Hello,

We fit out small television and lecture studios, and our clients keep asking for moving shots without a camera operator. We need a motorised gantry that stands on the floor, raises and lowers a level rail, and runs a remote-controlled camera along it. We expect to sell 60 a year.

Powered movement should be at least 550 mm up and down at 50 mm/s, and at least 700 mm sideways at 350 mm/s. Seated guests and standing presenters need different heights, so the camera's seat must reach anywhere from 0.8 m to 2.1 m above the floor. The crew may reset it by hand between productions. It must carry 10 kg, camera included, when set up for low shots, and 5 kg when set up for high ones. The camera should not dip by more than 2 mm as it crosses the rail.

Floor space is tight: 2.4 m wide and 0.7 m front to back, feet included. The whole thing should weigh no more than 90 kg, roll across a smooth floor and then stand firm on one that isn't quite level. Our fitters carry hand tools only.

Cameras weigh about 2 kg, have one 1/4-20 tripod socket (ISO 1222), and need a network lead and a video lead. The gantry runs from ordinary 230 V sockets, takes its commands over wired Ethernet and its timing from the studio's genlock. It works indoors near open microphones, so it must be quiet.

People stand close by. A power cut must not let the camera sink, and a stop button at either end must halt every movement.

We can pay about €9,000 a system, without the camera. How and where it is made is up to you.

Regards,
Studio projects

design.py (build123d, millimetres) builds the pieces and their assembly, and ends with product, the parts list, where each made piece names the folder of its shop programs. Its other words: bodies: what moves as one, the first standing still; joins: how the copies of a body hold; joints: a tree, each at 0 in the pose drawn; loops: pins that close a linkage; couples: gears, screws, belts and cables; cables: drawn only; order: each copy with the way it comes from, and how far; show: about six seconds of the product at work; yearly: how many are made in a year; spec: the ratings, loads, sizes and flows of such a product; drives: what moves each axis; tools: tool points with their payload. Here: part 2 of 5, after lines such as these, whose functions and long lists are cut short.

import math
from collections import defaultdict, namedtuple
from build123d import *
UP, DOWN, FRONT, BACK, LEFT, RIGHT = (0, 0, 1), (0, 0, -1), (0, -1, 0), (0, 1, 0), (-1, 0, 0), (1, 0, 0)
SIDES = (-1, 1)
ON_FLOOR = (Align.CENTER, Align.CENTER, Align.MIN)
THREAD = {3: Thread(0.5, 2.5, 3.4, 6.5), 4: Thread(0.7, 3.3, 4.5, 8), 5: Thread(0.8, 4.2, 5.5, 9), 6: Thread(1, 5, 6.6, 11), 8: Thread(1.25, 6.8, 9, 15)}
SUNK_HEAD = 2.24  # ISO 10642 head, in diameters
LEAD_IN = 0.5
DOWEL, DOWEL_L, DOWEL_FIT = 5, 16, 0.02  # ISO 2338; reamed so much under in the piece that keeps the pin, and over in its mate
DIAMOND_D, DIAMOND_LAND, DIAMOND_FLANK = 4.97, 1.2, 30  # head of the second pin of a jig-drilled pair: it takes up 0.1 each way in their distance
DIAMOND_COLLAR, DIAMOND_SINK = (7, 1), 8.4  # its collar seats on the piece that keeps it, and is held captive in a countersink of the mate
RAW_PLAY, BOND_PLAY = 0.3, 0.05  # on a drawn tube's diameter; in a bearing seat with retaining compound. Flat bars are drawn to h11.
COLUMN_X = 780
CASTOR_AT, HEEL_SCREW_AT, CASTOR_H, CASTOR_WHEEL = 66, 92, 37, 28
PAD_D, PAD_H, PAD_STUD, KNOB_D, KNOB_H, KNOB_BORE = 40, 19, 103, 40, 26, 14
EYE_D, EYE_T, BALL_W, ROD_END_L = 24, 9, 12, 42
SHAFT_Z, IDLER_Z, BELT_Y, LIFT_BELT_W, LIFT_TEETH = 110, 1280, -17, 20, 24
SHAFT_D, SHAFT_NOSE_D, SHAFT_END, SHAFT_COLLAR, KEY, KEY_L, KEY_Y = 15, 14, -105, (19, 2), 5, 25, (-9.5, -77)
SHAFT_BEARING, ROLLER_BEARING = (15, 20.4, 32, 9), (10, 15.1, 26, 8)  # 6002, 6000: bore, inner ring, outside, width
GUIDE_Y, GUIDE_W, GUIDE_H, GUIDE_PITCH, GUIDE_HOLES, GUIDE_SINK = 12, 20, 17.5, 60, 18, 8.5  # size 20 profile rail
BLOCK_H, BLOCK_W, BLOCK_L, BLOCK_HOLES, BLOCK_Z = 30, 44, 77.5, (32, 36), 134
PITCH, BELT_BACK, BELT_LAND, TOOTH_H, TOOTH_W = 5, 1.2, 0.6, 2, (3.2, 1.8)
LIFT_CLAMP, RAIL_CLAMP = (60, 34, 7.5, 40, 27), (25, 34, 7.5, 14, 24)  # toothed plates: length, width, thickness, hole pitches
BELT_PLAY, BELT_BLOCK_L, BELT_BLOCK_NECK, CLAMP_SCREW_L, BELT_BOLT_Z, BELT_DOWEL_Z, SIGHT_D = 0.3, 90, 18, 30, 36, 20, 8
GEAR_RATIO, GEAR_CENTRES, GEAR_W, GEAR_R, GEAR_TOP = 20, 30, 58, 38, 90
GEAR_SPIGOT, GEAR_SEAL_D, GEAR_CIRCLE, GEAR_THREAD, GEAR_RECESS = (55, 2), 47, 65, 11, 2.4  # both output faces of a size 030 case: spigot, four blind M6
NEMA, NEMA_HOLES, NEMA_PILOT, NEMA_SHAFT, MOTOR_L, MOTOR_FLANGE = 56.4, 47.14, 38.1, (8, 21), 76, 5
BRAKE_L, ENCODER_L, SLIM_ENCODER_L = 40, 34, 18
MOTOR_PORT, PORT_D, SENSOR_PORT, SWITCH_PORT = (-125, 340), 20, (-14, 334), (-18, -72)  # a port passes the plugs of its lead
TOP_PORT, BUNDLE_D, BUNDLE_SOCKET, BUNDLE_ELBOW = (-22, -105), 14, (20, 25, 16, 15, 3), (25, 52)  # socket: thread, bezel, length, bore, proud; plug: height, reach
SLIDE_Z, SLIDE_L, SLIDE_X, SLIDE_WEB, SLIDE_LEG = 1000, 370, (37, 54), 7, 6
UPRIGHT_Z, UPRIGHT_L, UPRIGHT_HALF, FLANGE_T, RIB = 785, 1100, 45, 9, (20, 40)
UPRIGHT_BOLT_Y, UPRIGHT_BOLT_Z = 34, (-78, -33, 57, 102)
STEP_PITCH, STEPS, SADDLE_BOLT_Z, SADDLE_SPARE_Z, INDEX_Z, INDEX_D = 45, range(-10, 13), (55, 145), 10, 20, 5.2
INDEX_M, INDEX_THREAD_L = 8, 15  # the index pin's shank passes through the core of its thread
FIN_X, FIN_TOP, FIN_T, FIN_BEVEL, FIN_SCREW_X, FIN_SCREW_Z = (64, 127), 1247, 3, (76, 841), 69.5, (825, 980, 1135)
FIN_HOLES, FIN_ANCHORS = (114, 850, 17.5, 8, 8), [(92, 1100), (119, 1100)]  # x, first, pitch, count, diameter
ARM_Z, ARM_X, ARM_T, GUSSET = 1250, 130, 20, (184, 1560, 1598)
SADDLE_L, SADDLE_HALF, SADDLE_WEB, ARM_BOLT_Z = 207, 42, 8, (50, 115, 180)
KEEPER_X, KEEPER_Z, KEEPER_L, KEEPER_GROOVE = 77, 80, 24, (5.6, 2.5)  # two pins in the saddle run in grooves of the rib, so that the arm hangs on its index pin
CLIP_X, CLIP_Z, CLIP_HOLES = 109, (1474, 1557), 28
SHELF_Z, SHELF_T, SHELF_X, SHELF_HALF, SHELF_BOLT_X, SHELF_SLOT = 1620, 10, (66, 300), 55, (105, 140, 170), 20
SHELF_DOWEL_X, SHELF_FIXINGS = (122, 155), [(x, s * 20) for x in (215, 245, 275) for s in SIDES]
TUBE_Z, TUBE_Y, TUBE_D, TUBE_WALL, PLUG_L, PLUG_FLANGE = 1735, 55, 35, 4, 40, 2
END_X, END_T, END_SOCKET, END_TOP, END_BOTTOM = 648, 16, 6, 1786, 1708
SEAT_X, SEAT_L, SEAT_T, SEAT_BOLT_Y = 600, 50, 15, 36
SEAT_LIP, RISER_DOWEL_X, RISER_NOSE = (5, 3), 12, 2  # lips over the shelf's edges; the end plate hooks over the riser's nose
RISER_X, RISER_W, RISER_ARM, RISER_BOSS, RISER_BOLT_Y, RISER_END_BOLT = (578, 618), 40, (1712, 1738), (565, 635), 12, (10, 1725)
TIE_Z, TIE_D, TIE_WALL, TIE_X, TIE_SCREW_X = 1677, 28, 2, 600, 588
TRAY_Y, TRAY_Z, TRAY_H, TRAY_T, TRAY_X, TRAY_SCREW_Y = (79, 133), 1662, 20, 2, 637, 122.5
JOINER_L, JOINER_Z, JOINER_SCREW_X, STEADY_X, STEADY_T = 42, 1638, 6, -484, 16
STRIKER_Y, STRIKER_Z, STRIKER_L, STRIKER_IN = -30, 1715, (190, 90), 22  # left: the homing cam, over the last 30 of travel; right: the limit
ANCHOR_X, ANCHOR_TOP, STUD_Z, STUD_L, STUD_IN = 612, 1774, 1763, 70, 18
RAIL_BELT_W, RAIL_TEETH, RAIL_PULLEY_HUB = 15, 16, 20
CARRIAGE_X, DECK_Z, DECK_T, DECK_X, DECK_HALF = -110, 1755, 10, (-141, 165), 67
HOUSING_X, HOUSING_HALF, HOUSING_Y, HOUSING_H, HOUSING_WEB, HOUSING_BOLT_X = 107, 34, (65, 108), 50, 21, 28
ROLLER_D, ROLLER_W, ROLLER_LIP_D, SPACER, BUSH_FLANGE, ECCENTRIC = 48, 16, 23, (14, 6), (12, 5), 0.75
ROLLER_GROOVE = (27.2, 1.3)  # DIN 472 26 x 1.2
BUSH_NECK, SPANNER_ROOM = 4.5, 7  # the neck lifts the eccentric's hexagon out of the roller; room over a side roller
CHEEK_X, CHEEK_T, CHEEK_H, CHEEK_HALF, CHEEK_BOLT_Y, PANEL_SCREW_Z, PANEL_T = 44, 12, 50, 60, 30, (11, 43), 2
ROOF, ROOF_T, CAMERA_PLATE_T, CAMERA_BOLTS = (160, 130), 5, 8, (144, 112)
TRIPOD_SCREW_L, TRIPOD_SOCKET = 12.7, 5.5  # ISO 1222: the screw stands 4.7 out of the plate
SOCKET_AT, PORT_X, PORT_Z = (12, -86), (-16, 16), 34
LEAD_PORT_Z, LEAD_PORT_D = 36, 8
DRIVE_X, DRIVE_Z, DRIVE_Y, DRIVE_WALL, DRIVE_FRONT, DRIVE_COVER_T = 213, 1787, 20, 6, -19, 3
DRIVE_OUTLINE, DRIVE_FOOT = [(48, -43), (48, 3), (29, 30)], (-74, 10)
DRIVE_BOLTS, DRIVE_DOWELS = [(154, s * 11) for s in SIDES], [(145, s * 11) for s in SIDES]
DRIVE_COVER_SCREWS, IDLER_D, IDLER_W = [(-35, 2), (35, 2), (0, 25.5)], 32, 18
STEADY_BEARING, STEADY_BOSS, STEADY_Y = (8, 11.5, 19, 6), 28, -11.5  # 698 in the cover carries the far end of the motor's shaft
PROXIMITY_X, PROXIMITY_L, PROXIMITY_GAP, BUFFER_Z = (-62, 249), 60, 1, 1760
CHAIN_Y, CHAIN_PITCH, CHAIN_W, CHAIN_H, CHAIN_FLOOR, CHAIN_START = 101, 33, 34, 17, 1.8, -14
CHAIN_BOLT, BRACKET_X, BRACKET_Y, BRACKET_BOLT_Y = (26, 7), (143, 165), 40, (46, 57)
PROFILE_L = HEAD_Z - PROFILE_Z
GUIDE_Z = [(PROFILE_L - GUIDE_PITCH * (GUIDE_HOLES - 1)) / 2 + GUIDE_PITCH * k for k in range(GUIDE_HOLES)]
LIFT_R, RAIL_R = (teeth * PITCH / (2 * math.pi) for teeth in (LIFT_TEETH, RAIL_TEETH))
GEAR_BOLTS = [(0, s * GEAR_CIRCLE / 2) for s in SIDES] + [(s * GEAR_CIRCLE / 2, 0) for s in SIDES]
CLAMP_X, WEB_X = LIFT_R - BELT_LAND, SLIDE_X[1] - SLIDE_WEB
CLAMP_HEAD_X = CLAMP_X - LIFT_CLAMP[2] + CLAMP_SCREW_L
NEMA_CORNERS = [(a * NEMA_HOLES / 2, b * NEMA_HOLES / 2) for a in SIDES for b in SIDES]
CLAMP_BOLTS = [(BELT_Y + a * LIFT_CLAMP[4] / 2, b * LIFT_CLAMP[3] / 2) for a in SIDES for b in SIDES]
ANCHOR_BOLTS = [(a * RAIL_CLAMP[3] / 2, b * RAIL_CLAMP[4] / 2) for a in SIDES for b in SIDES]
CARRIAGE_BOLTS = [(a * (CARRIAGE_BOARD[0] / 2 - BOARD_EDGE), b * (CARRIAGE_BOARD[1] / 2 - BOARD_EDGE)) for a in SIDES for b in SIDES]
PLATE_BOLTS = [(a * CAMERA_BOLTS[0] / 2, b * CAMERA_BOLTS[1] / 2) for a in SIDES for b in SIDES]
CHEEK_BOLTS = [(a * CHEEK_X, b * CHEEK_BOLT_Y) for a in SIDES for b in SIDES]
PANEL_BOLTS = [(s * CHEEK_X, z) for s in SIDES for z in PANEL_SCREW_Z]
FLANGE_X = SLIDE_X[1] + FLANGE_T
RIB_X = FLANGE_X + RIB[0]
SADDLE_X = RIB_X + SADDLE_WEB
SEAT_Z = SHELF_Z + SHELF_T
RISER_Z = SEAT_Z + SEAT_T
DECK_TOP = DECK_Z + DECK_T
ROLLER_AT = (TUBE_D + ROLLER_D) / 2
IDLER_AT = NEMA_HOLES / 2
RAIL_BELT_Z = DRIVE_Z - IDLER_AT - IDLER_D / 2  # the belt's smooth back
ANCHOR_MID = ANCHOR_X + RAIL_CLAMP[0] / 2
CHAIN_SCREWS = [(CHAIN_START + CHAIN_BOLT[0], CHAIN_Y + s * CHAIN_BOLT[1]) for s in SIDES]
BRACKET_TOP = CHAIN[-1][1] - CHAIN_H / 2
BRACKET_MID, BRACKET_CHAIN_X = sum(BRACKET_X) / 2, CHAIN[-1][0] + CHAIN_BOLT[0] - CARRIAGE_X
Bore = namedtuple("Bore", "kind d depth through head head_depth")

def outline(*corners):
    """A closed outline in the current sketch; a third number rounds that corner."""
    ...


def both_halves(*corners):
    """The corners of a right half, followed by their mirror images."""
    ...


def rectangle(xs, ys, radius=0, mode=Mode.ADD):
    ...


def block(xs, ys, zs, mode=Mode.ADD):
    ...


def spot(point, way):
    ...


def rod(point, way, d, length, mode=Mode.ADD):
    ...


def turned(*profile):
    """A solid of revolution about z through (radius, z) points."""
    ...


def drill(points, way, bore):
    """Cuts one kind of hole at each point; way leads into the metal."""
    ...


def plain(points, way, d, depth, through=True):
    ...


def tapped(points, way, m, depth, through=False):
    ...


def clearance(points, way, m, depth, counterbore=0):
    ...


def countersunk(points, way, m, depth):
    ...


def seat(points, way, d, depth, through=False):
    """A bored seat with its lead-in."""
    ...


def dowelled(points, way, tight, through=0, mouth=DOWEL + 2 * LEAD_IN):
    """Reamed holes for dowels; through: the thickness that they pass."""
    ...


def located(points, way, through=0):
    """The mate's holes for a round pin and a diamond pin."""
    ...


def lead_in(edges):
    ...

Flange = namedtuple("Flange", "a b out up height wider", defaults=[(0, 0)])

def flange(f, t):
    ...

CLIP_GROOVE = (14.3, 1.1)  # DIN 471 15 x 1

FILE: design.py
def make_belt_block():
    """Its lands seat on the clamp plate, with the belt in the channel between them."""
    about = lambda width: (BELT_Y - width / 2, BELT_Y + width / 2)
    length = (-BELT_BLOCK_L / 2, BELT_BLOCK_L / 2)
    with BuildPart() as clamp:
        block((CLAMP_X, CLAMP_HEAD_X), about(LIFT_CLAMP[1]), length)
        block((CLAMP_HEAD_X, WEB_X), about(BELT_BLOCK_NECK), length)
        block((CLAMP_X, LIFT_R + BELT_BACK), about(LIFT_BELT_W + 2 * BELT_PLAY), length, Mode.SUBTRACT)
        clearance([(CLAMP_X, y, z) for y, z in CLAMP_BOLTS], RIGHT, 4, CLAMP_HEAD_X - CLAMP_X)
        plain([(WEB_X, BELT_Y, 0)], LEFT, SIGHT_D, WEB_X - LIFT_R - BELT_BACK)  # shows that the belt's ends butt
        tapped([(WEB_X, BELT_Y, s * BELT_BOLT_Z) for s in SIDES], LEFT, 6, 15)
        drill([(WEB_X, BELT_Y, s * BELT_DOWEL_Z) for s in SIDES], LEFT, Bore("reamed", DOWEL - DOWEL_FIT, DOWEL_L - SLIDE_WEB + 2, False, DOWEL + 2 * LEAD_IN, 0))
    return clamp.part


def make_upright():
    x0, rib = SLIDE_X[1], RIB[1] / 2
    with BuildPart() as upright:
        with BuildSketch():
            near, far, floor = KEEPER_X - KEEPER_GROOVE[0] / 2, KEEPER_X + KEEPER_GROOVE[0] / 2, rib - KEEPER_GROOVE[1]
            half = [(x0, UPRIGHT_HALF, 1), (FLANGE_X, UPRIGHT_HALF, 1), (FLANGE_X, rib, 0.5), (near, rib, 0.5), (near, floor, 0.4), (far, floor, 0.4), (far, rib, 0.5), (RIB_X, rib, 2)]
            outline(*half, *[(x, -y, r) for x, y, r in reversed(half)])
            rectangle((x0 + 5, RIB_X - 5), (5 - rib, rib - 5), 1.5, Mode.SUBTRACT)
        extrude(amount=UPRIGHT_L)
        countersunk([(FLANGE_X, s * UPRIGHT_BOLT_Y, SLIDE_Z + z - UPRIGHT_Z) for s in SIDES for z in UPRIGHT_BOLT_Z], LEFT, 6, FLANGE_T)
        first = ARM_Z - UPRIGHT_Z
        tapped([(FLANGE_X, s * UPRIGHT_BOLT_Y, first + SADDLE_BOLT_Z[0] + k * STEP_PITCH) for s in SIDES for k in STEPS], LEFT, 6, FLANGE_T, through=True)
        plain([(RIB_X, 0, first + INDEX_Z + k * STEP_PITCH) for k in STEPS], LEFT, INDEX_D, 5)
        tapped([(FIN_SCREW_X, -rib, z - UPRIGHT_Z) for z in FIN_SCREW_Z], BACK, 4, 5, through=True)
    return upright.part


def make_cable_fin():
    """The perforated plate that the cable bundle is tied to."""
    x, first, pitch, count, d = FIN_HOLES
    with BuildPart() as fin:
        with BuildSketch(Plane.XZ):
            outline((FIN_X[0], 0, 2), (FIN_BEVEL[0], 0, 4), (FIN_X[1], FIN_BEVEL[1] - UPRIGHT_Z, 4), (FIN_X[1], FIN_TOP - UPRIGHT_Z, 2), (FIN_X[0], FIN_TOP - UPRIGHT_Z, 2))
        extrude(amount=FIN_T)
        plain([(x, 0, first + k * pitch - UPRIGHT_Z) for k in range(count)] + [(a, 0, z - UPRIGHT_Z) for a, z in FIN_ANCHORS], FRONT, d, FIN_T)
        clearance([(FIN_SCREW_X, 0, z - UPRIGHT_Z) for z in FIN_SCREW_Z], FRONT, 4, FIN_T)
    return fin.part


def make_arm_saddle():
    wall = RIB[1] / 2 + RAW_PLAY
    with BuildPart() as saddle:
        with BuildSketch(Plane.YZ.offset(FLANGE_X)):
            rectangle((-SADDLE_HALF, SADDLE_HALF), (0, SADDLE_L), 4)
        extrude(amount=SADDLE_X - FLANGE_X)
        with BuildSketch(Plane.YZ.offset(FLANGE_X)):  # the channel flares where it is slid on
            outline(*both_halves((wall + 1, 0), (wall, 2), (wall, SADDLE_L)))
        extrude(amount=RIB_X + 0.2 - FLANGE_X, mode=Mode.SUBTRACT)
        for s in SIDES:
            dowelled([(KEEPER_X, s * SADDLE_HALF, KEEPER_Z)], (0, -s, 0), True, SADDLE_HALF - wall)
        clearance([(FLANGE_X, s * UPRIGHT_BOLT_Y, z) for s in SIDES for z in (SADDLE_SPARE_Z, *SADDLE_BOLT_Z)], RIGHT, 6, SADDLE_X - FLANGE_X)
        countersunk([(RIB_X + 0.2, 0, z) for z in ARM_BOLT_Z], RIGHT, 6, SADDLE_WEB - 0.2)
        plain([(RIB_X + 0.2, 0, INDEX_Z)], RIGHT, INDEX_D, SADDLE_WEB - 0.2)  # guides the pin next to the rib, so that it works in shear
    return saddle.part


def make_arm():
    top, (reach, root, nose) = SHELF_Z - ARM_Z, GUSSET
    with BuildPart() as arm:
        with BuildSketch(Plane.XZ):
            outline((SADDLE_X, 0), (ARM_X, 0, 2), (ARM_X, root - ARM_Z, 20), (reach, nose - ARM_Z, 6), (reach, top), (RIB_X + 0.5, top),
                    (RIB_X + 0.5, SADDLE_L + 14, 2), (SADDLE_X, SADDLE_L + 6, 9))
        extrude(amount=ARM_T / 2, both=True)
        tapped([(SADDLE_X, 0, z) for z in ARM_BOLT_Z], RIGHT, 6, 15)
        tapped([(x, 0, top) for x in SHELF_BOLT_X], DOWN, 6, 17)
        dowelled([(x, 0, top) for x in SHELF_DOWEL_X], DOWN, True)
        plain([(SADDLE_X, 0, INDEX_Z)], RIGHT, THREAD[INDEX_M].clear, ARM_X - SADDLE_X - INDEX_THREAD_L, through=False)
        tapped([(ARM_X, 0, INDEX_Z)], LEFT, INDEX_M, INDEX_THREAD_L, through=True)
        tapped([(CLIP_X + s * CLIP_HOLES / 2, -ARM_T / 2, z - ARM_Z) for s in SIDES for z in CLIP_Z], BACK, 4, ARM_T, through=True)
    return arm.part


def make_shelf():
    x0, x1 = SHELF_X
    half = [(RIB_X + 2, RIB[1] / 2 + 2, 3), (x0, RIB[1] / 2 + 2, 2), (x0, SHELF_HALF - 14, 4), (x0 + 40, SHELF_HALF, 20), (x1 - 32, SHELF_HALF, 20), (x1, SHELF_HALF - 32, 20)]
    with BuildPart() as shelf:
        with BuildSketch():
            outline(*half, *[(x, -y, r) for x, y, r in reversed(half)])
            with Locations(*[(COLUMN_X - SEAT_X, s * SEAT_BOLT_Y) for s in SIDES]):  # slots take up the spacing of the stands
                SlotCenterToCenter(SHELF_SLOT, THREAD[8].clear, mode=Mode.SUBTRACT)
        extrude(amount=SHELF_T)
        countersunk([(x, 0, SHELF_T) for x in SHELF_BOLT_X], DOWN, 6, SHELF_T)
        located([(x, 0, 0) for x in SHELF_DOWEL_X], UP, SHELF_T)
        clearance([(x, y, SHELF_T) for x, y in SHELF_FIXINGS], DOWN, 6, SHELF_T)  # for a camera mount, when the lift works alone
    return shelf.part


# ---------------------------------------------------------------- rail
TIE_BORE, PLUG_D = TIE_D + RAW_PLAY, TUBE_D - 2 * TUBE_WALL - RAW_PLAY


def make_rail_seat():
    pad, edge, (lip, drop) = TRAY_Z - SEAT_Z, SHELF_HALF + RAW_PLAY, SEAT_LIP
    with BuildPart() as plate:
        with BuildSketch(Plane.YZ):
            outline((-edge - lip, -drop), (TRAY_Y[1] - 17, -drop, 4), (TRAY_Y[1], 14, 4), (TRAY_Y[1], pad), (TRAY_Y[0], pad), (TRAY_Y[0] - 10, SEAT_T, 9), (-edge - lip, SEAT_T, 4))
        extrude(amount=SEAT_L / 2, both=True)
        block((-SEAT_L / 2, SEAT_L / 2), (-edge, edge), (-drop, 0), Mode.SUBTRACT)
        lead_in(plate.edges().filter_by(Axis.X).filter_by_position(Axis.Y, -edge - 1, edge + 1).group_by(Axis.Z)[0])
        tapped([(0, s * SEAT_BOLT_Y, 0) for s in SIDES], UP, 8, SEAT_T, through=True)
        clearance([(0, s * RISER_BOLT_Y, 0) for s in SIDES], UP, 6, SEAT_T, counterbore=7)
        located([(s * RISER_DOWEL_X, 0, SEAT_T) for s in SIDES], DOWN, SEAT_T)
        tapped([(s * JOINER_SCREW_X, TRAY_SCREW_Y, pad) for s in SIDES], DOWN, 4, 10)
    return plate.part


def make_riser():
    """+x points to the rail's end; x = 0 over the seat's middle."""
    (x0, x1), (b0, b1) = ([x - SEAT_X for x in pair] for pair in (RISER_X, RISER_BOSS))
    (arm, top), axis, end = [z - RISER_Z for z in RISER_ARM], TIE_Z - RISER_Z, END_X + RISER_NOSE - SEAT_X
    low, high = axis - TIE_D / 2 - 3, axis + TIE_D / 2 + 3
    with BuildPart() as riser:
        with BuildSketch(Plane.XZ):
            outline((x0, 0), (x1, 0), (x1, low, 5.5), (b1, low, 2), (b1, high, 2), (x1, high, 5.5), (x1, arm, 5.5), (end, arm), (end, top), (x0, top, 4),
                    (x0, high, 5.5), (b0, high, 1), (b0, low, 1), (x0, low, 5.5))
        extrude(amount=RISER_W / 2, both=True)
        seat([(b0, 0, axis)], RIGHT, TIE_BORE, TIE_X - RISER_BOSS[0])
        tapped([(0, s * RISER_BOLT_Y, 0) for s in SIDES], UP, 6, 15)
        dowelled([(s * RISER_DOWEL_X, 0, 0) for s in SIDES], UP, True)
        tapped([(end, s * RISER_END_BOLT[0], RISER_END_BOLT[1] - RISER_Z) for s in SIDES], LEFT, 6, 18)
        tapped([(TIE_SCREW_X - SEAT_X, -RISER_W / 2, axis)], BACK, 6, (RISER_W - TIE_D) / 2 + 1, through=True)
    return riser.part


def make_end_plate():
    """The inner face lies at x = 0, the tubes' axes at z = 0."""
    ear, top, bottom = TUBE_D / 2 + 2.5, END_TOP - TUBE_Z, END_BOTTOM - TUBE_Z
    wall, nose = RISER_W / 2 + 0.1, RISER_ARM[1] - TUBE_Z
    with BuildPart() as plate:
        with BuildSketch(Plane.YZ):
            outline(*both_halves((36, bottom, 6), (46, -ear, 9), (TUBE_Y + ear, -ear, ear - 0.5), (TUBE_Y + ear, ear, ear - 0.5), (36, ear, 9), (22, top, 8)))
        extrude(amount=END_T)
        with BuildSketch(Plane.YZ):  # hooks over the riser's nose
            outline(*both_halves((wall + 1, bottom), (wall, bottom + 2), (wall, nose)))
            with Locations(*[(s * (wall - 2), nose - 2) for s in SIDES]):
                Circle(3.5)
        extrude(amount=RISER_NOSE, mode=Mode.SUBTRACT)
        clearance([(0, s * TUBE_Y, 0) for s in SIDES] + [(0, 0, STUD_Z - TUBE_Z)], RIGHT, 8, END_T)
        seat([(0, s * TUBE_Y, 0) for s in SIDES], RIGHT, TUBE_D + RAW_PLAY, END_SOCKET)
        clearance([(RISER_NOSE, s * RISER_END_BOLT[0], RISER_END_BOLT[1] - TUBE_Z) for s in SIDES], RIGHT, 6, END_T - RISER_NOSE)
        tapped([(0, s * STRIKER_Y, STRIKER_Z - TUBE_Z) for s in SIDES], RIGHT, 8, END_T, through=True)
    return plate.part


def tube(d, wall, half):
    with BuildPart() as pipe:
        with BuildSketch(Plane.YZ):
            Circle(d / 2)
            Circle(d / 2 - wall, mode=Mode.SUBTRACT)
        extrude(amount=half, both=True)
    return pipe.part


def make_rail_tube():
    return tube(TUBE_D, TUBE_WALL, END_X + END_SOCKET - PLUG_FLANGE)


def make_tie_tube():
    return tube(TIE_D, TIE_WALL, TIE_X)


def make_tube_plug():
    with BuildPart() as plug:  # bonded in up to its flange
        Cylinder(PLUG_D / 2, PLUG_L, align=ON_FLOOR)
        chamfer(plug.edges().group_by(Axis.Z)[0], 1)
        rod((0, 0, PLUG_L), DOWN, TUBE_D, PLUG_FLANGE)
        chamfer(plug.edges().group_by(Axis.Z)[-1], LEAD_IN)
        tapped([(0, 0, PLUG_L)], DOWN, 8, 23)
    return plug.part


def make_tray_joiner():
    """The tie tube's axis is the x axis."""
    low, pad, boss = JOINER_Z - TIE_Z, TRAY_Z - TIE_Z, RISER_W / 2
    with BuildPart() as joiner:
        with BuildSketch(Plane.YZ):
            outline((-boss, low, 3), (boss, low, 9), (TRAY_Y[1], pad - 14, 3), (TRAY_Y[1], pad), (boss, pad, 9), (boss, boss - 1, 16), (-boss, boss - 1, 16))
        extrude(amount=JOINER_L / 2, both=True)
        seat([(JOINER_L / 2, 0, 0)], LEFT, TIE_BORE, JOINER_L, through=True)
        tapped([(0, -boss, 0)], BACK, 6, boss - TIE_D / 2 + 1, through=True)
        tapped([(s * JOINER_SCREW_X, TRAY_SCREW_Y, pad) for s in SIDES] + [(x, y, pad) for x, y in CHAIN_SCREWS], DOWN, 4, 9)
    return joiner.part


def make_striker_steady():
    boss, top = RISER_W / 2, STRIKER_Z - TIE_Z
    with BuildPart() as steady:
        with BuildSketch(Plane.YZ):
            outline((-boss, -boss - 4, 8), (boss, -boss - 4, 8), (boss, boss - 1, 14), (STRIKER_Y + 16, boss + 2, 6), (STRIKER_Y + 7, top), (STRIKER_Y - 7, top), (STRIKER_Y - 7, boss + 6, 6), (-boss, 6, 6))
            with Locations((STRIKER_Y, top)):
                Circle(4.05, mode=Mode.SUBTRACT)
        extrude(amount=STEADY_T / 2, both=True)
        seat([(STEADY_T / 2, 0, 0)], LEFT, TIE_BORE, STEADY_T, through=True)
        tapped([(0, -boss, 0)], BACK, 6, boss - TIE_D / 2 + 1, through=True)
    return steady.part


TRAY_HALF, TRAY_MID = (TRAY_Y[1] - TRAY_Y[0]) / 2, sum(TRAY_Y) / 2
TRAY_SCREW_X = (JOINER_SCREW_X, SEAT_X - JOINER_SCREW_X, SEAT_X + JOINER_SCREW_X)
TRAY_FLANGES = [Flange((0.2, s * (TRAY_HALF - 2 * TRAY_T), 0), (TRAY_X, s * (TRAY_HALF - 2 * TRAY_T), 0), (0, s, 0), UP, TRAY_H) for s in SIDES]


def make_chain_tray():
    """One half, drilled to serve at either end."""
    with BuildPart() as tray:
        block((0.2, TRAY_X), (2 * TRAY_T - TRAY_HALF, TRAY_HALF - 2 * TRAY_T), (0, TRAY_T))
        for f in TRAY_FLANGES:
            flange(f, TRAY_T)
        clearance([(x, s * (TRAY_SCREW_Y - TRAY_MID), TRAY_T) for x in TRAY_SCREW_X for s in SIDES], DOWN, 4, TRAY_T)
        clearance([(x, y - TRAY_MID, TRAY_T) for x, y in CHAIN_SCREWS], DOWN, 4, TRAY_T)
    return tray.part


def make_belt_anchor():
    """The belt's back lies on z = 0, the lands beside it on the clamp plate; +x points to the rail's end."""
    (length, width, *_), height, belt, wall = RAIL_CLAMP, ANCHOR_TOP - RAIL_BELT_Z, BELT_BACK + BELT_LAND, RAIL_BELT_W / 2 + BELT_PLAY
    with BuildPart() as anchor:
        with BuildSketch(Plane.XY.offset(-belt)):
            RectangleRounded(length, width, 2)
        extrude(amount=height + belt)
        block((-length / 2, length / 2), (-wall, wall), (-belt, 0), Mode.SUBTRACT)
        clearance([(x, y, height) for x, y in ANCHOR_BOLTS], DOWN, 4, height + belt)
        tapped([(length / 2, 0, STUD_Z - RAIL_BELT_Z)], LEFT, 8, STUD_IN)
    return anchor.part


# ---------------------------------------------------------------- carriage
def make_carriage_deck():
    notch = ROLLER_D / 2 - 1
    with BuildPart() as deck:
        with BuildSketch():
            rectangle(DECK_X, (-DECK_HALF, DECK_HALF))
            rectangle((DECK_X[1] - 10, PROXIMITY_X[1] + 9), (STRIKER_Y - 10, DRIVE_FRONT - DRIVE_COVER_T - 0.5), 3)  # tongue for the right sensor
            for a in SIDES:
                for s in SIDES:  # room for the upper rollers
                    rectangle((a * HOUSING_X - notch, a * HOUSING_X + notch), (s * (TUBE_Y - 17), s * (DECK_HALF + 20)), 5.5, Mode.SUBTRACT)
                rectangle((a * 76, a * 126), (-20, 20), 8, Mode.SUBTRACT)
        extrude(amount=DECK_T)
        for s in SIDES:
            tapped([(a * HOUSING_X + b * HOUSING_BOLT_X, s * DECK_HALF, DECK_T / 2) for a in SIDES for b in SIDES], (0, -s, 0), 5, 17)
        tapped([(DECK_X[0], 0, BUFFER_Z - DECK_Z)], RIGHT, 4, 10)
        clearance([(x, y, DECK_T) for x, y in CHEEK_BOLTS], DOWN, 5, DECK_T)
        tapped([(x, y, DECK_T) for x, y in CARRIAGE_BOLTS], DOWN, 3, DECK_T, through=True)
        dowelled([(x, y, DECK_T) for x, y in DRIVE_DOWELS], DOWN, True, DECK_T)
        tapped([(x, y, DECK_T) for x, y in DRIVE_BOLTS + [(BRACKET_MID, y) for y in BRACKET_BOLT_Y]], DOWN, 5, DECK_T, through=True)
        plain([(x, STRIKER_Y, DECK_T) for x in PROXIMITY_X], DOWN, 8.2, DECK_T)
    return deck.part


SIDE_ROLLER_Y, ROLLER_FLOOR = TUBE_Y + ROLLER_AT, -ROLLER_W / 2 - 2


def make_wheel_housing():
    """For the front tube, whose axis lies at y = -TUBE_Y, z = 0."""
    (inner, outer), web, deck = [-y for y in HOUSING_Y], -HOUSING_Y[0] - HOUSING_WEB, (DECK_Z - TUBE_Z, DECK_TOP - TUBE_Z)
    with BuildPart() as housing:
        with BuildSketch(Plane.XZ.offset(-inner)):
            outline(*both_halves((HOUSING_HALF - 9, -HOUSING_H, 3), (HOUSING_HALF, 9 - HOUSING_H, 3), (HOUSING_HALF, HOUSING_H, 3)))
            rectangle((-ROLLER_D / 2 - 3, ROLLER_D / 2 + 3), (ROLLER_FLOOR, ROLLER_W / 2 + SPANNER_ROOM), 5.5, Mode.SUBTRACT)
        extrude(amount=inner - outer)
        across = (-HOUSING_HALF, HOUSING_HALF)
        block(across, (inner, -TUBE_Y - TUBE_D / 2 - 1.5), (-TUBE_D / 2 - 1, TUBE_D / 2 + 1), Mode.SUBTRACT)  # the tube runs here
        block(across, (inner, -DECK_HALF), (0, deck[1]), Mode.SUBTRACT)  # ledge that locates the deck
        block(across, (web, outer), (deck[1] + 3, HOUSING_H), Mode.SUBTRACT)
        block(across, (web, outer), (-HOUSING_H, -30), Mode.SUBTRACT)
        clearance([(s * HOUSING_BOLT_X, outer, sum(deck) / 2) for s in SIDES], BACK, 5, -outer - DECK_HALF, counterbore=6)
        tapped([(0, inner, s * ROLLER_AT) for s in SIDES], FRONT, 6, inner - web, through=True)
        plain([(0, -SIDE_ROLLER_Y, deck[1] + 3)], DOWN, 18, deck[1] + 3 - ROLLER_W / 2 - SPANNER_ROOM)
        tapped([(0, -SIDE_ROLLER_Y, ROLLER_FLOOR)], DOWN, 6, 14)
    return housing.part


def make_roller():
    r, bore, floor = ROLLER_D / 2, ROLLER_BEARING[2] / 2 - 0.04, -ROLLER_BEARING[3] / 2  # the bearing is pressed in, and a circlip keeps it there
    with BuildPart() as roller:
        with BuildSketch(Plane.XZ):
            outline((ROLLER_LIP_D / 2, -ROLLER_W / 2), (r - 1, -ROLLER_W / 2), (r, 1 - ROLLER_W / 2), (r, ROLLER_W / 2 - 1), (r - 1, ROLLER_W / 2),
                    (bore + LEAD_IN, ROLLER_W / 2), (bore, ROLLER_W / 2 - LEAD_IN), (bore, floor), (ROLLER_LIP_D / 2, floor))
            rectangle((ROLLER_LIP_D / 2, ROLLER_GROOVE[0] / 2), (-floor, ROLLER_GROOVE[1] - floor), mode=Mode.SUBTRACT)
        revolve(axis=Axis.Z)
    return roller.part


BUSH_L, BUSH_D, BUSH_BORE, BUSH_TOP = SPACER[1] + ROLLER_BEARING[3] - 0.2, ROLLER_BEARING[0] - 0.02, 6.2, BUSH_NECK + BUSH_FLANGE[1]


def make_plain_bush():
    with BuildPart() as bush:  # for the rollers that are the carriage's datum: the upper ones, and the front pair at the side
        rod((0, 0, 0), DOWN, BUSH_D, BUSH_L)
        chamfer(bush.edges().group_by(Axis.Z)[0], 0.3)
        rod((0, 0, 0), UP, SPACER[0], BUSH_FLANGE[1])
        Hole(BUSH_BORE / 2)
    return bush.part


def make_eccentric_bush():
    with BuildPart() as bush:  # a spanner on its hexagon brings the roller up to the tube, and holds it while the screw is tightened
        rod((0, 0, 0), DOWN, BUSH_D, BUSH_L)
        chamfer(bush.edges().group_by(Axis.Z)[0], 0.3)
        rod((0, 0, 0), UP, SPACER[0], BUSH_NECK)
        with BuildSketch(Plane.XY.offset(BUSH_NECK)):
            RegularPolygon(BUSH_FLANGE[0] / 2, 6, major_radius=False)
        extrude(amount=BUSH_FLANGE[1])
        plain([(ECCENTRIC, 0, BUSH_TOP)], DOWN, BUSH_BORE, BUSH_TOP + BUSH_L)
    return bush.part

def make_drive_housing():
    """The motor's axis is the y axis."""
    (reach, foot), deck, wide = DRIVE_FOOT, DECK_TOP - DRIVE_Z, DRIVE_OUTLINE[0][0]
    right = [(*corner, 3) for corner in DRIVE_OUTLINE]
    room, roof = IDLER_AT + IDLER_D / 2 + 2, IDLER_D / 2 + 2 - IDLER_AT
    with BuildPart() as housing:
        with BuildSketch(Plane.XZ.offset(-DRIVE_Y)):
            outline(*right, *[(-x, z, r) for x, z, r in right[:0:-1]], (-wide, deck + foot, 5.5), (reach, deck + foot, 2), (reach, deck), (-wide, deck), (-wide, right[0][1], 3))
            with Locations((-wide - 3.6, deck - 3.6)):  # relief for the deck's edge
                Circle(5.5, mode=Mode.SUBTRACT)
        extrude(amount=DRIVE_Y - DRIVE_FRONT)
        with BuildSketch(Plane.XZ.offset(DRIVE_WALL - DRIVE_Y)):  # room for pulley, idlers and the belt's loop
            outline(*both_halves((room, -60), (room, roof, 12), (20, roof, 1), (20, 21, 16)))
            rectangle((-60, 60), (-60, RAIL_BELT_Z - DRIVE_Z + 2.5))
        extrude(amount=2 * DRIVE_Y, mode=Mode.SUBTRACT)
        seat([(0, DRIVE_Y, 0)], FRONT, NEMA_PILOT + 0.1, DRIVE_WALL, through=True)  # NEMA 23 face
        tapped([(s * IDLER_AT, DRIVE_Y, IDLER_AT) for s in SIDES], FRONT, 5, 13)
        plain([(s * IDLER_AT, DRIVE_Y, -IDLER_AT) for s in SIDES], FRONT, 5.1, DRIVE_WALL)
        tapped([(x, DRIVE_FRONT, z) for x, z in DRIVE_COVER_SCREWS], BACK, 4, 9)
        clearance([(x - DRIVE_X, y, deck + foot) for x, y in DRIVE_BOLTS], DOWN, 5, foot)
        located([(x - DRIVE_X, y, deck) for x, y in DRIVE_DOWELS], UP, foot)
        tapped([(wide, 0, BUFFER_Z - DRIVE_Z)], LEFT, 4, wide - room + 1, through=True)
    return housing.part


def make_drive_cover():
    """Its bearing centres it on the motor's shaft before the screws are tightened."""
    _, _, outside, width = STEADY_BEARING
    with BuildPart() as cover:
        with BuildSketch(Plane.XZ.offset(-DRIVE_FRONT)):
            outline(*both_halves(*[(*corner, 3) for corner in DRIVE_OUTLINE]))
        extrude(amount=DRIVE_COVER_T)
        rod((0, DRIVE_FRONT, 0), BACK, STEADY_BOSS, STEADY_Y - DRIVE_FRONT)
        seat([(0, STEADY_Y, 0)], FRONT, outside + BOND_PLAY, width)
        drill([(0, STEADY_Y - width, 0)], FRONT, Bore("counterbore", 13, STEADY_Y - width - DRIVE_FRONT, False, 0, 0))
        clearance([(x, DRIVE_FRONT, z) for x, z in DRIVE_COVER_SCREWS], FRONT, 4, DRIVE_COVER_T)
        clearance([(s * IDLER_AT, DRIVE_FRONT, -IDLER_AT) for s in SIDES], FRONT, 6, DRIVE_COVER_T)  # for the tips of the idlers' screws
    return cover.part


def make_box_cheek():
    with BuildPart() as cheek:
        block((-CHEEK_T / 2, CHEEK_T / 2), (-CHEEK_HALF, CHEEK_HALF), (0, CHEEK_H))
        tapped([(0, s * CHEEK_BOLT_Y, 0) for s in SIDES], UP, 5, 12)
        tapped([(0, s * CHEEK_BOLT_Y, CHEEK_H) for s in SIDES], DOWN, 5, 13)
        for s in SIDES:
            tapped([(0, s * CHEEK_HALF, z) for z in PANEL_SCREW_Z], (0, -s, 0), 4, 10)
        plain([(CHEEK_T / 2, 0, PORT_Z)], LEFT, PORT_D, CHEEK_T)  # motor and sensor leads
    return cheek.part


PANEL_FLANGES = [Flange((CHEEK_HALF, 0, 2 * PANEL_T), (-CHEEK_HALF, 0, 2 * PANEL_T), DOWN, FRONT, 14 - SOCKET_AT[1] - CHEEK_HALF)]


def make_front_panel():
    """Its inner face lies at y = 0; the foot carries the sensor socket."""
    with BuildPart() as panel:
        with BuildSketch(Plane.XZ):
            outline((-CHEEK_HALF, 2 * PANEL_T), (CHEEK_HALF, 2 * PANEL_T), (CHEEK_HALF, CHEEK_H, 2), (-CHEEK_HALF, CHEEK_H, 2))
        extrude(amount=PANEL_T)
        flange(PANEL_FLANGES[0], PANEL_T)
        clearance([(x, 0, z) for x, z in PANEL_BOLTS], FRONT, 4, PANEL_T)
        plain([(SOCKET_AT[0], 0, LEAD_PORT_Z)], FRONT, LEAD_PORT_D, PANEL_T)
        plain([(SOCKET_AT[0], SOCKET_AT[1] + CHEEK_HALF, PANEL_T)], DOWN, 16.2, PANEL_T)
    return panel.part


def make_rear_panel():
    with BuildPart() as panel:
        with BuildSketch(Plane.XZ):
            rectangle((-CHEEK_HALF, CHEEK_HALF), (0, CHEEK_H), 2)
        extrude(amount=-PANEL_T)
        clearance([(x, 0, z) for x, z in PANEL_BOLTS], BACK, 4, PANEL_T)
        plain([(x, 0, PORT_Z) for x in PORT_X], BACK, PORT_D, PANEL_T)
    return panel.part


def make_head_plate():
    with BuildPart() as plate:
        with BuildSketch():
            RectangleRounded(*ROOF, 6)
        extrude(amount=ROOF_T)
        countersunk([(x, y, ROOF_T) for x, y in CHEEK_BOLTS], DOWN, 5, ROOF_T)
        clearance([(x, y, ROOF_T) for x, y in PLATE_BOLTS], DOWN, 5, ROOF_T)
        plain([(0, 0, ROOF_T)], DOWN, 16, ROOF_T)  # room for the tripod screw's head
    return plate.part


def make_camera_plate():
    """Screwed to the camera first, and then held from below, so that a base of any size may cover it."""
    with BuildPart() as plate:
        with BuildSketch():
            RectangleRounded(*ROOF, 6)
        extrude(amount=CAMERA_PLATE_T)
        tapped([(x, y, 0) for x, y in PLATE_BOLTS], UP, 5, CAMERA_PLATE_T, through=True)
        plain([(0, 0, CAMERA_PLATE_T)], DOWN, 6.8, CAMERA_PLATE_T)  # 1/4-20 tripod screw, ISO 1222
    return plate.part


def make_chain_bracket():
    top, end, half = BRACKET_TOP - DECK_TOP, CHAIN_Y + CHAIN_W / 2, (BRACKET_X[1] - BRACKET_X[0]) / 2
    with BuildPart() as bracket:
        with BuildSketch(Plane.YZ):
            outline((BRACKET_Y, 0), (DECK_HALF + 14, 0, 4), (DECK_HALF + 24, top - 10, 6), (end, top - 10, 2), (end, top), (DECK_HALF + 6, top, 3), (DECK_HALF, 10, 5.5), (BRACKET_Y, 10, 2))
        extrude(amount=half, both=True)
        clearance([(0, y, 0) for y in BRACKET_BOLT_Y], UP, 5, 10)
        tapped([(BRACKET_CHAIN_X - BRACKET_MID, CHAIN_Y + s * CHAIN_BOLT[1], top) for s in SIDES], DOWN, 4, 11, through=True)
    return bracket.part


# ---------------------------------------------------------------- bought: fasteners
HEX_KEY = {3: 2.5, 4: 3, 5: 4, 6: 5, 8: 6}
CAP_HEAD = {3: 5.5, 4: 7, 5: 8.5, 6: 10, 8: 13}
BUTTON_HEAD = {3: (5.7, 1.65, 2), 4: (7.6, 2.2, 2.5), 5: (9.5, 2.75, 3), 6: (10.5, 3.3, 4), 8: (14, 4.4, 5)}  # across, high, key
NUT = {3: (5.5, 2.4), 4: (7, 3.2), 5: (8, 4.7), 8: (13, 4)}  # across flats, high; M8 is the thin nut


def hexagon(z, flats, height, mode=Mode.ADD):
    with BuildSketch(Plane.XY.offset(z)) as sketch:
        RegularPolygon(flats / 2, 6, major_radius=False)
    extrude(sketch.sketch, amount=height, mode=mode)


def make_screw(kind, m, length):
    r, tip = m / 2, 0.6 * THREAD[m].pitch
    across, high, key = BUTTON_HEAD[m]
    head, top, key = {
        "Cap": ([(r, 0), (CAP_HEAD[m] / 2, 0), (CAP_HEAD[m] / 2, 0.9 * m), (CAP_HEAD[m] / 2 - 0.1 * m, m)], m, HEX_KEY[m]),
        "Button": ([(r, 0), (across / 2, 0), (across / 2, 0.15 * high), (0.45 * across, 0.45 * high), (0.33 * across, high)], high, key),
        "Countersunk": ([(r, r - SUNK_HEAD * r), (SUNK_HEAD * r, 0)], 0, key),
        "Set": ([(r, 0)], 0, m / 2)}[kind]
    with BuildPart() as screw:
        add(turned((0, -length), (r - tip, -length), (r, tip - length), *head, (0, top)))
        hexagon(top, key, -0.4 * m, Mode.SUBTRACT)
    return screw.part


def make_nut(m, flats=None, height=None):
    with BuildPart() as nut:
        hexagon(0, flats or NUT[m][0], height or NUT[m][1])
        Hole(m / 2)
    return nut.part


def make_ring(bore, outside, height):
    with BuildPart() as ring:
        Cylinder(outside / 2, height, align=ON_FLOOR)
        Hole(bore / 2)
    return ring.part


def make_stud(m, length):
    with BuildPart() as stud:
        rod((0, 0, 0), DOWN, m, length)
        chamfer(stud.edges().filter_by(GeomType.CIRCLE), 0.6 * THREAD[m].pitch)
    return stud.part


def make_standoff(m, flats, length, stud=0):
    with BuildPart() as standoff:
        hexagon(0, flats, length)
        rod((0, 0, length), DOWN, m, length - bool(stud), Mode.SUBTRACT)
        if stud:
            rod((0, 0, 0), DOWN, m, stud)
    return standoff.part


def make_circlip():
    with BuildPart() as clip:
        with BuildSketch():
            with Locations((0.6, 0)):
                Circle(CLIP_GROOVE[0] / 2 + 1.7)
            with Locations((-9, -2.2), (-9, 2.2)):
                Circle(1.8)
            Circle(CLIP_GROOVE[0] / 2, mode=Mode.SUBTRACT)
            rectangle((-12, 0), (-0.5, 0.5), mode=Mode.SUBTRACT)
        extrude(amount=1)
    return clip.part


def make_bore_circlip():
    r = ROLLER_GROOVE[0] / 2
    with BuildPart() as clip:
        with BuildSketch():
            Circle(r)
            with Locations((-0.6, 0)):
                Circle(r - 2.2, mode=Mode.SUBTRACT)
            with Locations((-10.9, -4), (-10.9, 4)):
                Circle(1.9)
            rectangle((-20, 0), (-2, 2), mode=Mode.SUBTRACT)
        extrude(amount=1.2)
    return clip.part


def make_key():
    with BuildPart() as key:
        with BuildSketch():
            SlotOverall(KEY_L, KEY)
        extrude(amount=KEY)
    return key.part


def make_buffer(d, height, m, stud):
    with BuildPart() as buffer:
        Cylinder(d / 2, height, align=ON_FLOOR)
        fillet(buffer.edges().group_by(Axis.Z)[-1], 2)
        rod((0, 0, 0), DOWN, m, stud)
    return buffer.part


def make_dowel(length):
    with BuildPart() as pin:
        Cylinder(DOWEL / 2, length, align=ON_FLOOR)
        chamfer(pin.edges().filter_by(GeomType.CIRCLE), LEAD_IN)
    return pin.part


def make_diamond_pin():
    """The head stands on z = 0 and is relieved along x, so that only its two lands bear."""
    r, head, neck, land = DOWEL / 2, DIAMOND_D / 2, DOWEL_L / 2, DIAMOND_LAND / 2
    tip = math.sqrt(head ** 2 - land ** 2) + land / math.tan(math.radians(DIAMOND_FLANK))
    waist, collar, under = tip * math.tan(math.radians(DIAMOND_FLANK)), DIAMOND_COLLAR[0] / 2, neck - DIAMOND_COLLAR[1]
    with BuildPart() as pin:
        add(turned((0, 0), (head - LEAD_IN, 0), (head, LEAD_IN), (head, under), (collar - LEAD_IN, under), (collar, under + LEAD_IN), (collar, neck),
                   (r, neck), (r, DOWEL_L - LEAD_IN), (r - LEAD_IN, DOWEL_L), (0, DOWEL_L)))
        with BuildSketch():
            Circle(DOWEL)
            Polygon((waist, 0), (0, tip), (-waist, 0), (0, -tip), align=None, mode=Mode.SUBTRACT)
        extrude(amount=under, mode=Mode.SUBTRACT)
    return pin.part


def make_lock_nut():
    with BuildPart() as nut:
        hexagon(0, *NUT[5])
        with Locations((0, 0, NUT[5][1])):
            Cone(3.75, 3.2, 1.5, align=ON_FLOOR)
        Hole(2.5)
    return nut.part


def make_thumb_screw():
    with BuildPart() as screw:
        add(turned((0, -12), (2, -12), (2.5, -11.5), (2.5, 0), (5, 0), (5, 7.5), (9.5, 7.5), (10, 8), (10, 11), (9.5, 11.5), (0, 11.5)))
        with Locations((0, 0, 9.5)), PolarLocations(10, 36):
            Box(0.7, 0.7, 4, rotation=(0, 0, 45), mode=Mode.SUBTRACT)
    return screw.part


def make_index_pin():
    with BuildPart() as pin:
        add(turned((0, 4 + ARM_X - RIB_X), (2, 4 + ARM_X - RIB_X), (2.5, 3.5 + ARM_X - RIB_X), (2.5, INDEX_THREAD_L),
                   (INDEX_M / 2, INDEX_THREAD_L), (INDEX_M / 2, 0), (5, 0), (5, -6), (2.5, -7), (2.5, -14), (0, -14)))
    return pin.part


def make_wing_screw():
    with BuildPart() as screw:
        add(turned((0, -25), (3.2, -25), (4, -24.2), (4, 0), (8, 0), (7, 14), (0, 14)))
        with BuildSketch(Plane.XZ):
            outline(*both_halves((5, 6), (17, 13, 2), (17, 19, 2)))
        extrude(amount=3, both=True)
    return screw.part


def make_tripod_screw():
    with BuildPart() as screw:
        add(turned((0, -TRIPOD_SCREW_L), (2.6, -TRIPOD_SCREW_L), (3.175, 0.6 - TRIPOD_SCREW_L), (3.175, 0), (5.5, 0), (5.5, 1), (3.5, 3.4), (0, 3.4)))
        hexagon(3.4, 4, -2.4, Mode.SUBTRACT)
    return screw.part


def make_cable_clip():
    r = BUNDLE_D / 2
    with BuildPart() as clip:
        with BuildSketch(Plane.XZ):
            rectangle((-CLIP_HOLES / 2 - 5, CLIP_HOLES / 2 + 5), (0, 2))
            outline(*both_halves((r + 2, 0), (r + 2, BUNDLE_D + 2, r + 1.5)))
            rectangle((-r, r), (-20, BUNDLE_D), r - 0.1, Mode.SUBTRACT)
        extrude(amount=6, both=True)
        with GridLocations(CLIP_HOLES, 1, 2, 1):
            Hole(THREAD[4].clear / 2)
    return clip.part


def make_cable_tie(d):
    with BuildPart() as tie:
        Cylinder(d / 2 + 1.2, 4.8)
        block((-4, 4), (d / 2, d / 2 + 6), (-4, 4))
        Hole(d / 2)
    return tie.part


# ---------------------------------------------------------------- bought: stand
def make_rod_end():
    with BuildPart() as ball:  # its round shoulders lead it into a fork
        Sphere(8, rotation=(90, 0, 0))
        Box(EYE_D, BALL_W, EYE_D, mode=Mode.INTERSECT)
    with BuildPart() as eye:
        rod((0, -EYE_T / 2, 0), BACK, EYE_D, EYE_T)
        fillet(eye.edges().filter_by(GeomType.CIRCLE), 1.3)
        add(turned((0, -9), (4.4, -9), (4.4, -13), (4, -17), (4, 1 - ROD_END_L), (3.1, -ROD_END_L), (0, -ROD_END_L)))
        add(ball.part)
        rod((0, -BALL_W / 2, 0), BACK, 8.02, BALL_W, Mode.SUBTRACT)
    return eye.part


def make_levelling_stud():
    with BuildPart() as stud:
        add(turned((0, 3), (5, 3), (5, 9), (3.5, 10), (3.5, PAD_H - 5), (4, PAD_H - 5), (4, PAD_H + PAD_STUD), (0, PAD_H + PAD_STUD)))
        hexagon(PAD_H - 5, 10, 5)
    return stud.part


def make_levelling_pad():
    with BuildPart() as pad:
        add(turned((0, 0), (PAD_D / 2 - 1, 0), (PAD_D / 2, 1), (PAD_D / 2, 4), (PAD_D / 2 - 2, 5.5), (10, 9), (8, 12), (3.6, 12), (3.6, 10), (5.1, 9), (5.1, 3), (0, 3)))
    return pad.part


def make_star_knob():
    with BuildPart() as knob:
        with BuildSketch(Plane.XY.offset(KNOB_H / 2)) as star:
            Circle(KNOB_D / 2)
            with PolarLocations(0.56 * KNOB_D, 7):
                Circle(0.15 * KNOB_D, mode=Mode.SUBTRACT)
            fillet(star.vertices(), 0.06 * KNOB_D)
        extrude(amount=KNOB_H / 2)
        chamfer(knob.edges().group_by(Axis.Z)[-1], 1.5)
        Cone(7, 9, KNOB_H / 2, align=ON_FLOOR)
        rod((0, 0, 0), UP, 8, KNOB_BORE + 1, Mode.SUBTRACT)
    return knob.part


CASTOR_AXLE = (-9, 0, CASTOR_WHEEL / 2 - CASTOR_H)


def make_castor_fork():
    with BuildPart() as fork:
        rod((0, 0, 0), UP, 8, 18)
        hexagon(-3, 13, 3)
        rod((0, 0, -3), DOWN, 28, 4.5)
        with BuildSketch(Plane.XZ):
            outline((9, -7), (-11, -7), (CASTOR_AXLE[0] - 5, CASTOR_AXLE[2] - 4, 3), (CASTOR_AXLE[0] + 4, CASTOR_AXLE[2] - 4, 3))
        extrude(amount=11, both=True)
        block((-30, 30), (-9.5, 9.5), (-CASTOR_H, -7.5), Mode.SUBTRACT)
        rod((CASTOR_AXLE[0], -12, CASTOR_AXLE[2]), BACK, 4, 24)
    return fork.part


def make_castor_wheel():
    with BuildPart() as wheel:
        rod((CASTOR_AXLE[0], -9, CASTOR_AXLE[2]), BACK, CASTOR_WHEEL, 18)
        fillet(wheel.edges().filter_by(GeomType.CIRCLE), 3)
        rod((CASTOR_AXLE[0], -9, CASTOR_AXLE[2]), BACK, 4.1, 18, Mode.SUBTRACT)
    return wheel.part


# ---------------------------------------------------------------- bought: guides, belts and drives
def guide_section(x, play):
    w, waist = GUIDE_W / 2 + play, 7.3 + play
    half = [(-play, w), (8, w), (10, waist), (12, waist), (14, w), (GUIDE_H - 1 + play, w), (GUIDE_H + play, w - 1)]
    outline(*[(x + h, y) for h, y in half], *[(x + h, -y) for h, y in reversed(half)])


def make_guide_rail():
    with BuildPart() as rail:
        with BuildSketch():
            guide_section(0, 0)
        extrude(amount=PROFILE_L - 1)
        drill([(GUIDE_H, 0, z - 0.5) for z in GUIDE_Z], LEFT, Bore("counterbored", 6, GUIDE_H, True, 9.5, GUIDE_SINK))
    return rail.part


def make_guide_block():
    with BuildPart() as carriage:
        block((4.6, BLOCK_H), (-BLOCK_W / 2, BLOCK_W / 2), (-25.25, 25.25))
        block((4.6, BLOCK_H - 1.3), (0.7 - BLOCK_W / 2, BLOCK_W / 2 - 0.7), (-BLOCK_L / 2, BLOCK_L / 2))  # end caps with wipers
        with BuildSketch():
            guide_section(0, 0.1)
        extrude(amount=BLOCK_L, both=True, mode=Mode.SUBTRACT)
        plain([(BLOCK_H, a * BLOCK_HOLES[0] / 2, b * BLOCK_HOLES[1] / 2) for a in SIDES for b in SIDES], LEFT, 5, 6)
    return carriage.part


def tooth(play=0):
    """Corners of a belt tooth: along the belt, and inside its pitch line."""
    root, tip = (w / 2 + play for w in TOOTH_W)
    return [(-root, BELT_LAND), (-tip, BELT_LAND + TOOTH_H + play), (tip, BELT_LAND + TOOTH_H + play), (root, BELT_LAND)]


def polar(radius, angle):
    return radius * math.cos(angle), radius * math.sin(angle)


def toothed_rim(teeth, width, bore):
    """A flanged pulley about z, its teeth centred on z = 0."""
    r = teeth * PITCH / (2 * math.pi)
    with BuildSketch() as rim:
        outline(*[polar(r - h, ((k + 0.5) * PITCH + u) / r) for k in range(teeth) for u, h in tooth(0.2)])
    extrude(rim.sketch, amount=width / 2 + 1, both=True)
    for s in SIDES:
        rod((0, 0, s * (width / 2 + 1)), (0, 0, s), 2 * round(r + 2), 1.5)
    rod((0, 0, -width), UP, bore, 2 * width, Mode.SUBTRACT)


LIFT_HUB, RAIL_HUB = LIFT_BELT_W / 2 + 2.5, RAIL_BELT_W / 2 + 2.5


def make_lift_pulley():
    with BuildPart() as pulley:
        toothed_rim(LIFT_TEETH, LIFT_BELT_W, SHAFT_D)
        add(Pos(0, 0, LIFT_HUB) * make_ring(SHAFT_D, 28, 8))
        block((-SHAFT_D / 2 - 2.3, 0), (-KEY / 2, KEY / 2), (-30, 30), Mode.SUBTRACT)
        rod((0, 0, LIFT_HUB + 4), LEFT, 4, 14, Mode.SUBTRACT)
    return pulley.part


def make_lift_idler():
    with BuildPart() as idler:
        toothed_rim(LIFT_TEETH, LIFT_BELT_W, 18.1)
    return idler.part


def make_idler_hub(bore, outside, span, flanges):
    """Inner rings and spacers of an idler; flanges: where its wheel is held."""
    with BuildPart() as hub:
        rod((0, 0, span[0]), UP, outside, span[1] - span[0])
        for s in SIDES:
            rod((0, 0, s * (flanges + 0.1)), (0, 0, s), outside + 3, 0.8)
        Hole(bore / 2)
    return hub.part


def make_rail_idler():
    with BuildPart() as idler:
        Cylinder(IDLER_D / 2, IDLER_W)
        chamfer(idler.edges().filter_by(GeomType.CIRCLE), LEAD_IN)
        Hole(4.05)
    return idler.part


def make_rail_pulley():
    with BuildPart() as pulley:
        toothed_rim(RAIL_TEETH, RAIL_BELT_W, NEMA_SHAFT[0])
        add(Pos(0, 0, RAIL_HUB) * make_ring(NEMA_SHAFT[0], RAIL_PULLEY_HUB, 7))
        rod((0, 0, RAIL_HUB + 3), RIGHT, 4, RAIL_PULLEY_HUB / 2, Mode.SUBTRACT)
    return pulley.part


def make_lift_belt():
    """In the xz plane, the lower pulley at the origin."""
    centres, half_turn = IDLER_Z - SHAFT_Z, LIFT_TEETH * PITCH / 2

    def point(s, h):
        lap, s = divmod(s, centres + half_turn)
        x, z = (LIFT_R - h, s) if s < centres else polar(LIFT_R - h, (s - centres) / LIFT_R)
        z += centres * (s >= centres)
        return (-x, centres - z) if lap else (x, z)

    with BuildSketch() as back:
        with Locations((0, centres / 2)):
            SlotCenterToCenter(centres, 2 * (LIFT_R + BELT_BACK), rotation=90)
    teeth = Wire.make_polygon([point((k + 0.5) * PITCH + u, h) for k in range(2 * centres // PITCH + LIFT_TEETH) for u, h in tooth()])
    front = Plane.XZ.offset(LIFT_BELT_W / 2)
    with BuildPart() as belt:
        add(Solid.extrude(front * Face(back.wire(), [teeth]), (0, LIFT_BELT_W, 0)), clean=False)
    return belt.part


def make_rail_belt():
    """The stretched length, back at z = 0, teeth down."""
    count = round(2 * ANCHOR_MID / PITCH) // 2 + 2
    edge = [(k * PITCH + u, -BELT_BACK - h) for k in range(-count, count + 1) for u, h in tooth()]
    with BuildPart() as belt:
        side = Plane.XZ.offset(RAIL_BELT_W / 2) * Face(Wire.make_polygon([*edge, (edge[-1][0], 0), (edge[0][0], 0)]))
        add(Solid.extrude(side, (0, RAIL_BELT_W, 0)), clean=False)
    return belt.part


def make_rail_belt_loop():
    """The same belt where it leaves the idlers and wraps the motor's pulley."""
    idler, back, land = Vector(IDLER_AT, -IDLER_AT), RAIL_R + BELT_BACK, RAIL_R - BELT_LAND
    leave = math.acos((IDLER_D / 2 + back) / idler.length) - math.pi / 4  # where the belt meets the pulley
    turn = [leave + math.pi + k * math.radians(32) for k in range(3)]
    on_idler = lambda r, angles: [tuple(idler + Vector(*polar(r, a)))[:2] for a in angles]
    flip = lambda points: [(-x, z) for x, z in reversed(points)]
    outer, inner = on_idler(IDLER_D / 2, turn[::-1]), on_idler(IDLER_D / 2 + BELT_BACK + BELT_LAND, turn)
    teeth = [polar(RAIL_R - h, ((k + 0.5) * PITCH + u) / RAIL_R) for k in range(RAIL_TEETH // 2) for u, h in tooth()]
    with BuildPart() as loop:
        with BuildSketch(Plane.XZ):
            with BuildLine():
                ThreePointArc(*outer)
                Line(outer[-1], polar(back, leave))
                ThreePointArc(polar(back, leave), (0, back), polar(back, math.pi - leave))
                Line(polar(back, math.pi - leave), flip(outer)[0])
                ThreePointArc(*flip(outer))
                Line(flip(outer)[-1], flip(inner)[0])
                ThreePointArc(*flip(inner))
                Polyline(flip(inner)[-1], polar(land, math.pi - leave), *teeth[::-1], polar(land, leave), inner[0])
                ThreePointArc(*inner)
                Line(inner[-1], outer[0])
            make_face()
        extrude(amount=RAIL_BELT_W / 2, both=True)
    return loop.part


def make_clamp_plate(size, shift):
    """Toothed plate; the belt's land lies on z = 0."""
    length, width, thick, along, across = size
    with BuildPart() as plate:
        block((-length / 2, length / 2), (-width / 2, width / 2), (-thick, 0))
        with BuildSketch(Plane.XZ):
            with Locations(*[(shift + k * PITCH, 0) for k in range(-7, 8)]):
                Polygon(*[(u, BELT_LAND - h) for u, h in tooth(0.1)], align=None)
        extrude(amount=width, both=True, mode=Mode.SUBTRACT)
        with GridLocations(along, across, 2, 2):
            Hole(2)
    return plate.part


def make_gearbox():
    """The output turns about y; the worm stands upright."""
    spigot = make_ring(GEAR_SEAL_D, *GEAR_SPIGOT)
    with BuildPart() as case:
        rod((0, -GEAR_W / 2, 0), BACK, 2 * GEAR_R, GEAR_W)
        block((-GEAR_R, GEAR_CENTRES + 18), (-GEAR_W / 2 + 2, GEAR_W / 2 - 2), (-GEAR_R - 4, 2 - GEAR_R))
        block((0, GEAR_CENTRES + 18), (-GEAR_W / 2 + 6, GEAR_W / 2 - 6), (-GEAR_R, GEAR_R + 6))
        with Locations((GEAR_CENTRES, 0, GEAR_R + 6)):
            Cone(20, 27, 20, align=ON_FLOOR)
        with BuildSketch(Plane.XY.offset(GEAR_R + 26)):
            with Locations((GEAR_CENTRES, 0)):
                RectangleRounded(GEAR_W - 0.4, GEAR_W - 0.4, 5)
        extrude(amount=GEAR_TOP - GEAR_R - 26)
        rod((0, -11, 0), BACK, 48, 22, Mode.SUBTRACT)
        rod((0, -GEAR_W / 2, 0), BACK, 25.1, GEAR_W, Mode.SUBTRACT)
        add(Pos(GEAR_CENTRES, 0, 0) * turned((0, -30.1), (6.55, -30.1), (6.55, 50), (10, 50), (10, GEAR_TOP - 2), (NEMA_PILOT / 2 + 0.05, GEAR_TOP - 2), (NEMA_PILOT / 2 + 0.05, GEAR_TOP), (0, GEAR_TOP)), mode=Mode.SUBTRACT)
        for s in SIDES:
            add(spot((0, s * GEAR_W / 2, 0), (0, s, 0)) * spigot)
            plain([(x, s * GEAR_W / 2, z) for x, z in GEAR_BOLTS], (0, -s, 0), 6, GEAR_THREAD)
        plain([(GEAR_CENTRES + x, y, GEAR_TOP) for x, y in NEMA_CORNERS], DOWN, 5, 14)
    return case.part


def make_worm_wheel():
    with BuildPart() as wheel:
        rod((0, -10.9, 0), BACK, 46, 21.8)
        rod((0, 1 - GEAR_W / 2, 0), BACK, 25, GEAR_W - 2)
        rod((0, -GEAR_W / 2, 0), BACK, SHAFT_NOSE_D, GEAR_W, Mode.SUBTRACT)
        block((-SHAFT_NOSE_D / 2 - 2.3, 0), (-GEAR_W, GEAR_W), (-KEY / 2, KEY / 2), Mode.SUBTRACT)
    return wheel.part


def motor_shaft(z, length=NEMA_SHAFT[1], mode=Mode.ADD):
    """The flatted length of a NEMA 23 shaft, from z upwards."""
    with BuildSketch(Plane.XY.offset(z)) as end:
        Circle(NEMA_SHAFT[0] / 2)
        rectangle((3.5, 5), (-5, 5), mode=Mode.SUBTRACT)
    extrude(end.sketch, amount=length, mode=mode)


def make_worm():
    with BuildPart() as worm:
        add(turned((0, -30), (6.5, -30), (6.5, 50.1), (9, 50.1), (9, GEAR_TOP - 6), (0, GEAR_TOP - 6)))
        motor_shaft(GEAR_TOP - NEMA_SHAFT[1] - 0.5, mode=Mode.SUBTRACT)
    return worm.part


def motor_stack(top, length):
    """A length of the motor's square body, its corners cut away for the screw heads."""
    with BuildSketch(Plane.XY.offset(top)) as square:
        Rectangle(NEMA, NEMA)
        with Locations(*[(x * 1.2, y * 1.2) for x, y in NEMA_CORNERS]):
            RectangleRounded(19, 19, 4.5, mode=Mode.SUBTRACT)
    extrude(square.sketch, amount=-length)


def make_stepper():
    """Flange on z = 0, shaft upwards."""
    with BuildPart() as case:
        with BuildSketch():
            RectangleRounded(NEMA, NEMA, 4)
        extrude(amount=-MOTOR_FLANGE)
        motor_stack(-MOTOR_FLANGE, MOTOR_L - MOTOR_FLANGE)
        rod((0, 0, 0), UP, NEMA_PILOT, 1.6)
        rod((0, 0, -12), DOWN, 30.2, MOTOR_L - 24, Mode.SUBTRACT)
        rod((0, 0, 2), DOWN, NEMA_SHAFT[0] + 0.1, MOTOR_L + 2, Mode.SUBTRACT)
        plain([(x, y, 0) for x, y in NEMA_CORNERS], DOWN, 5.1, MOTOR_FLANGE)
    return case.part


def make_rotor(brake, encoder, flat, length):
    """Shaft and rotor, with the brake's disc and the encoder's disc on its tail."""
    with BuildPart() as rotor:
        motor_shaft(0, flat)
        if length > flat:
            rod((0, 0, flat), UP, NEMA_SHAFT[0], length - flat)
        rod((0, 0, 0), DOWN, NEMA_SHAFT[0], MOTOR_L + brake + encoder / 2)
        rod((0, 0, -12.1), DOWN, 30, MOTOR_L - 24.2)
        if brake:
            rod((0, 0, -MOTOR_L - 3), DOWN, 42, 5)
        rod((0, 0, -MOTOR_L - brake - encoder / 2), UP, 26, 1)
    return rotor.part


def make_brake():
    with BuildPart() as brake:
        motor_stack(-MOTOR_L, BRAKE_L)
        rod((0, 0, -MOTOR_L), DOWN, 43, 8.2, Mode.SUBTRACT)
        rod((0, 0, -MOTOR_L), DOWN, 20, BRAKE_L, Mode.SUBTRACT)
    return brake.part


def make_encoder(start, length):
    with BuildPart() as encoder:
        motor_stack(-start, length)
        chamfer(encoder.edges().group_by(Axis.Z)[0], 1.5)
        rod((0, 0, -start), DOWN, 44, length - 3, Mode.SUBTRACT)
    return encoder.part
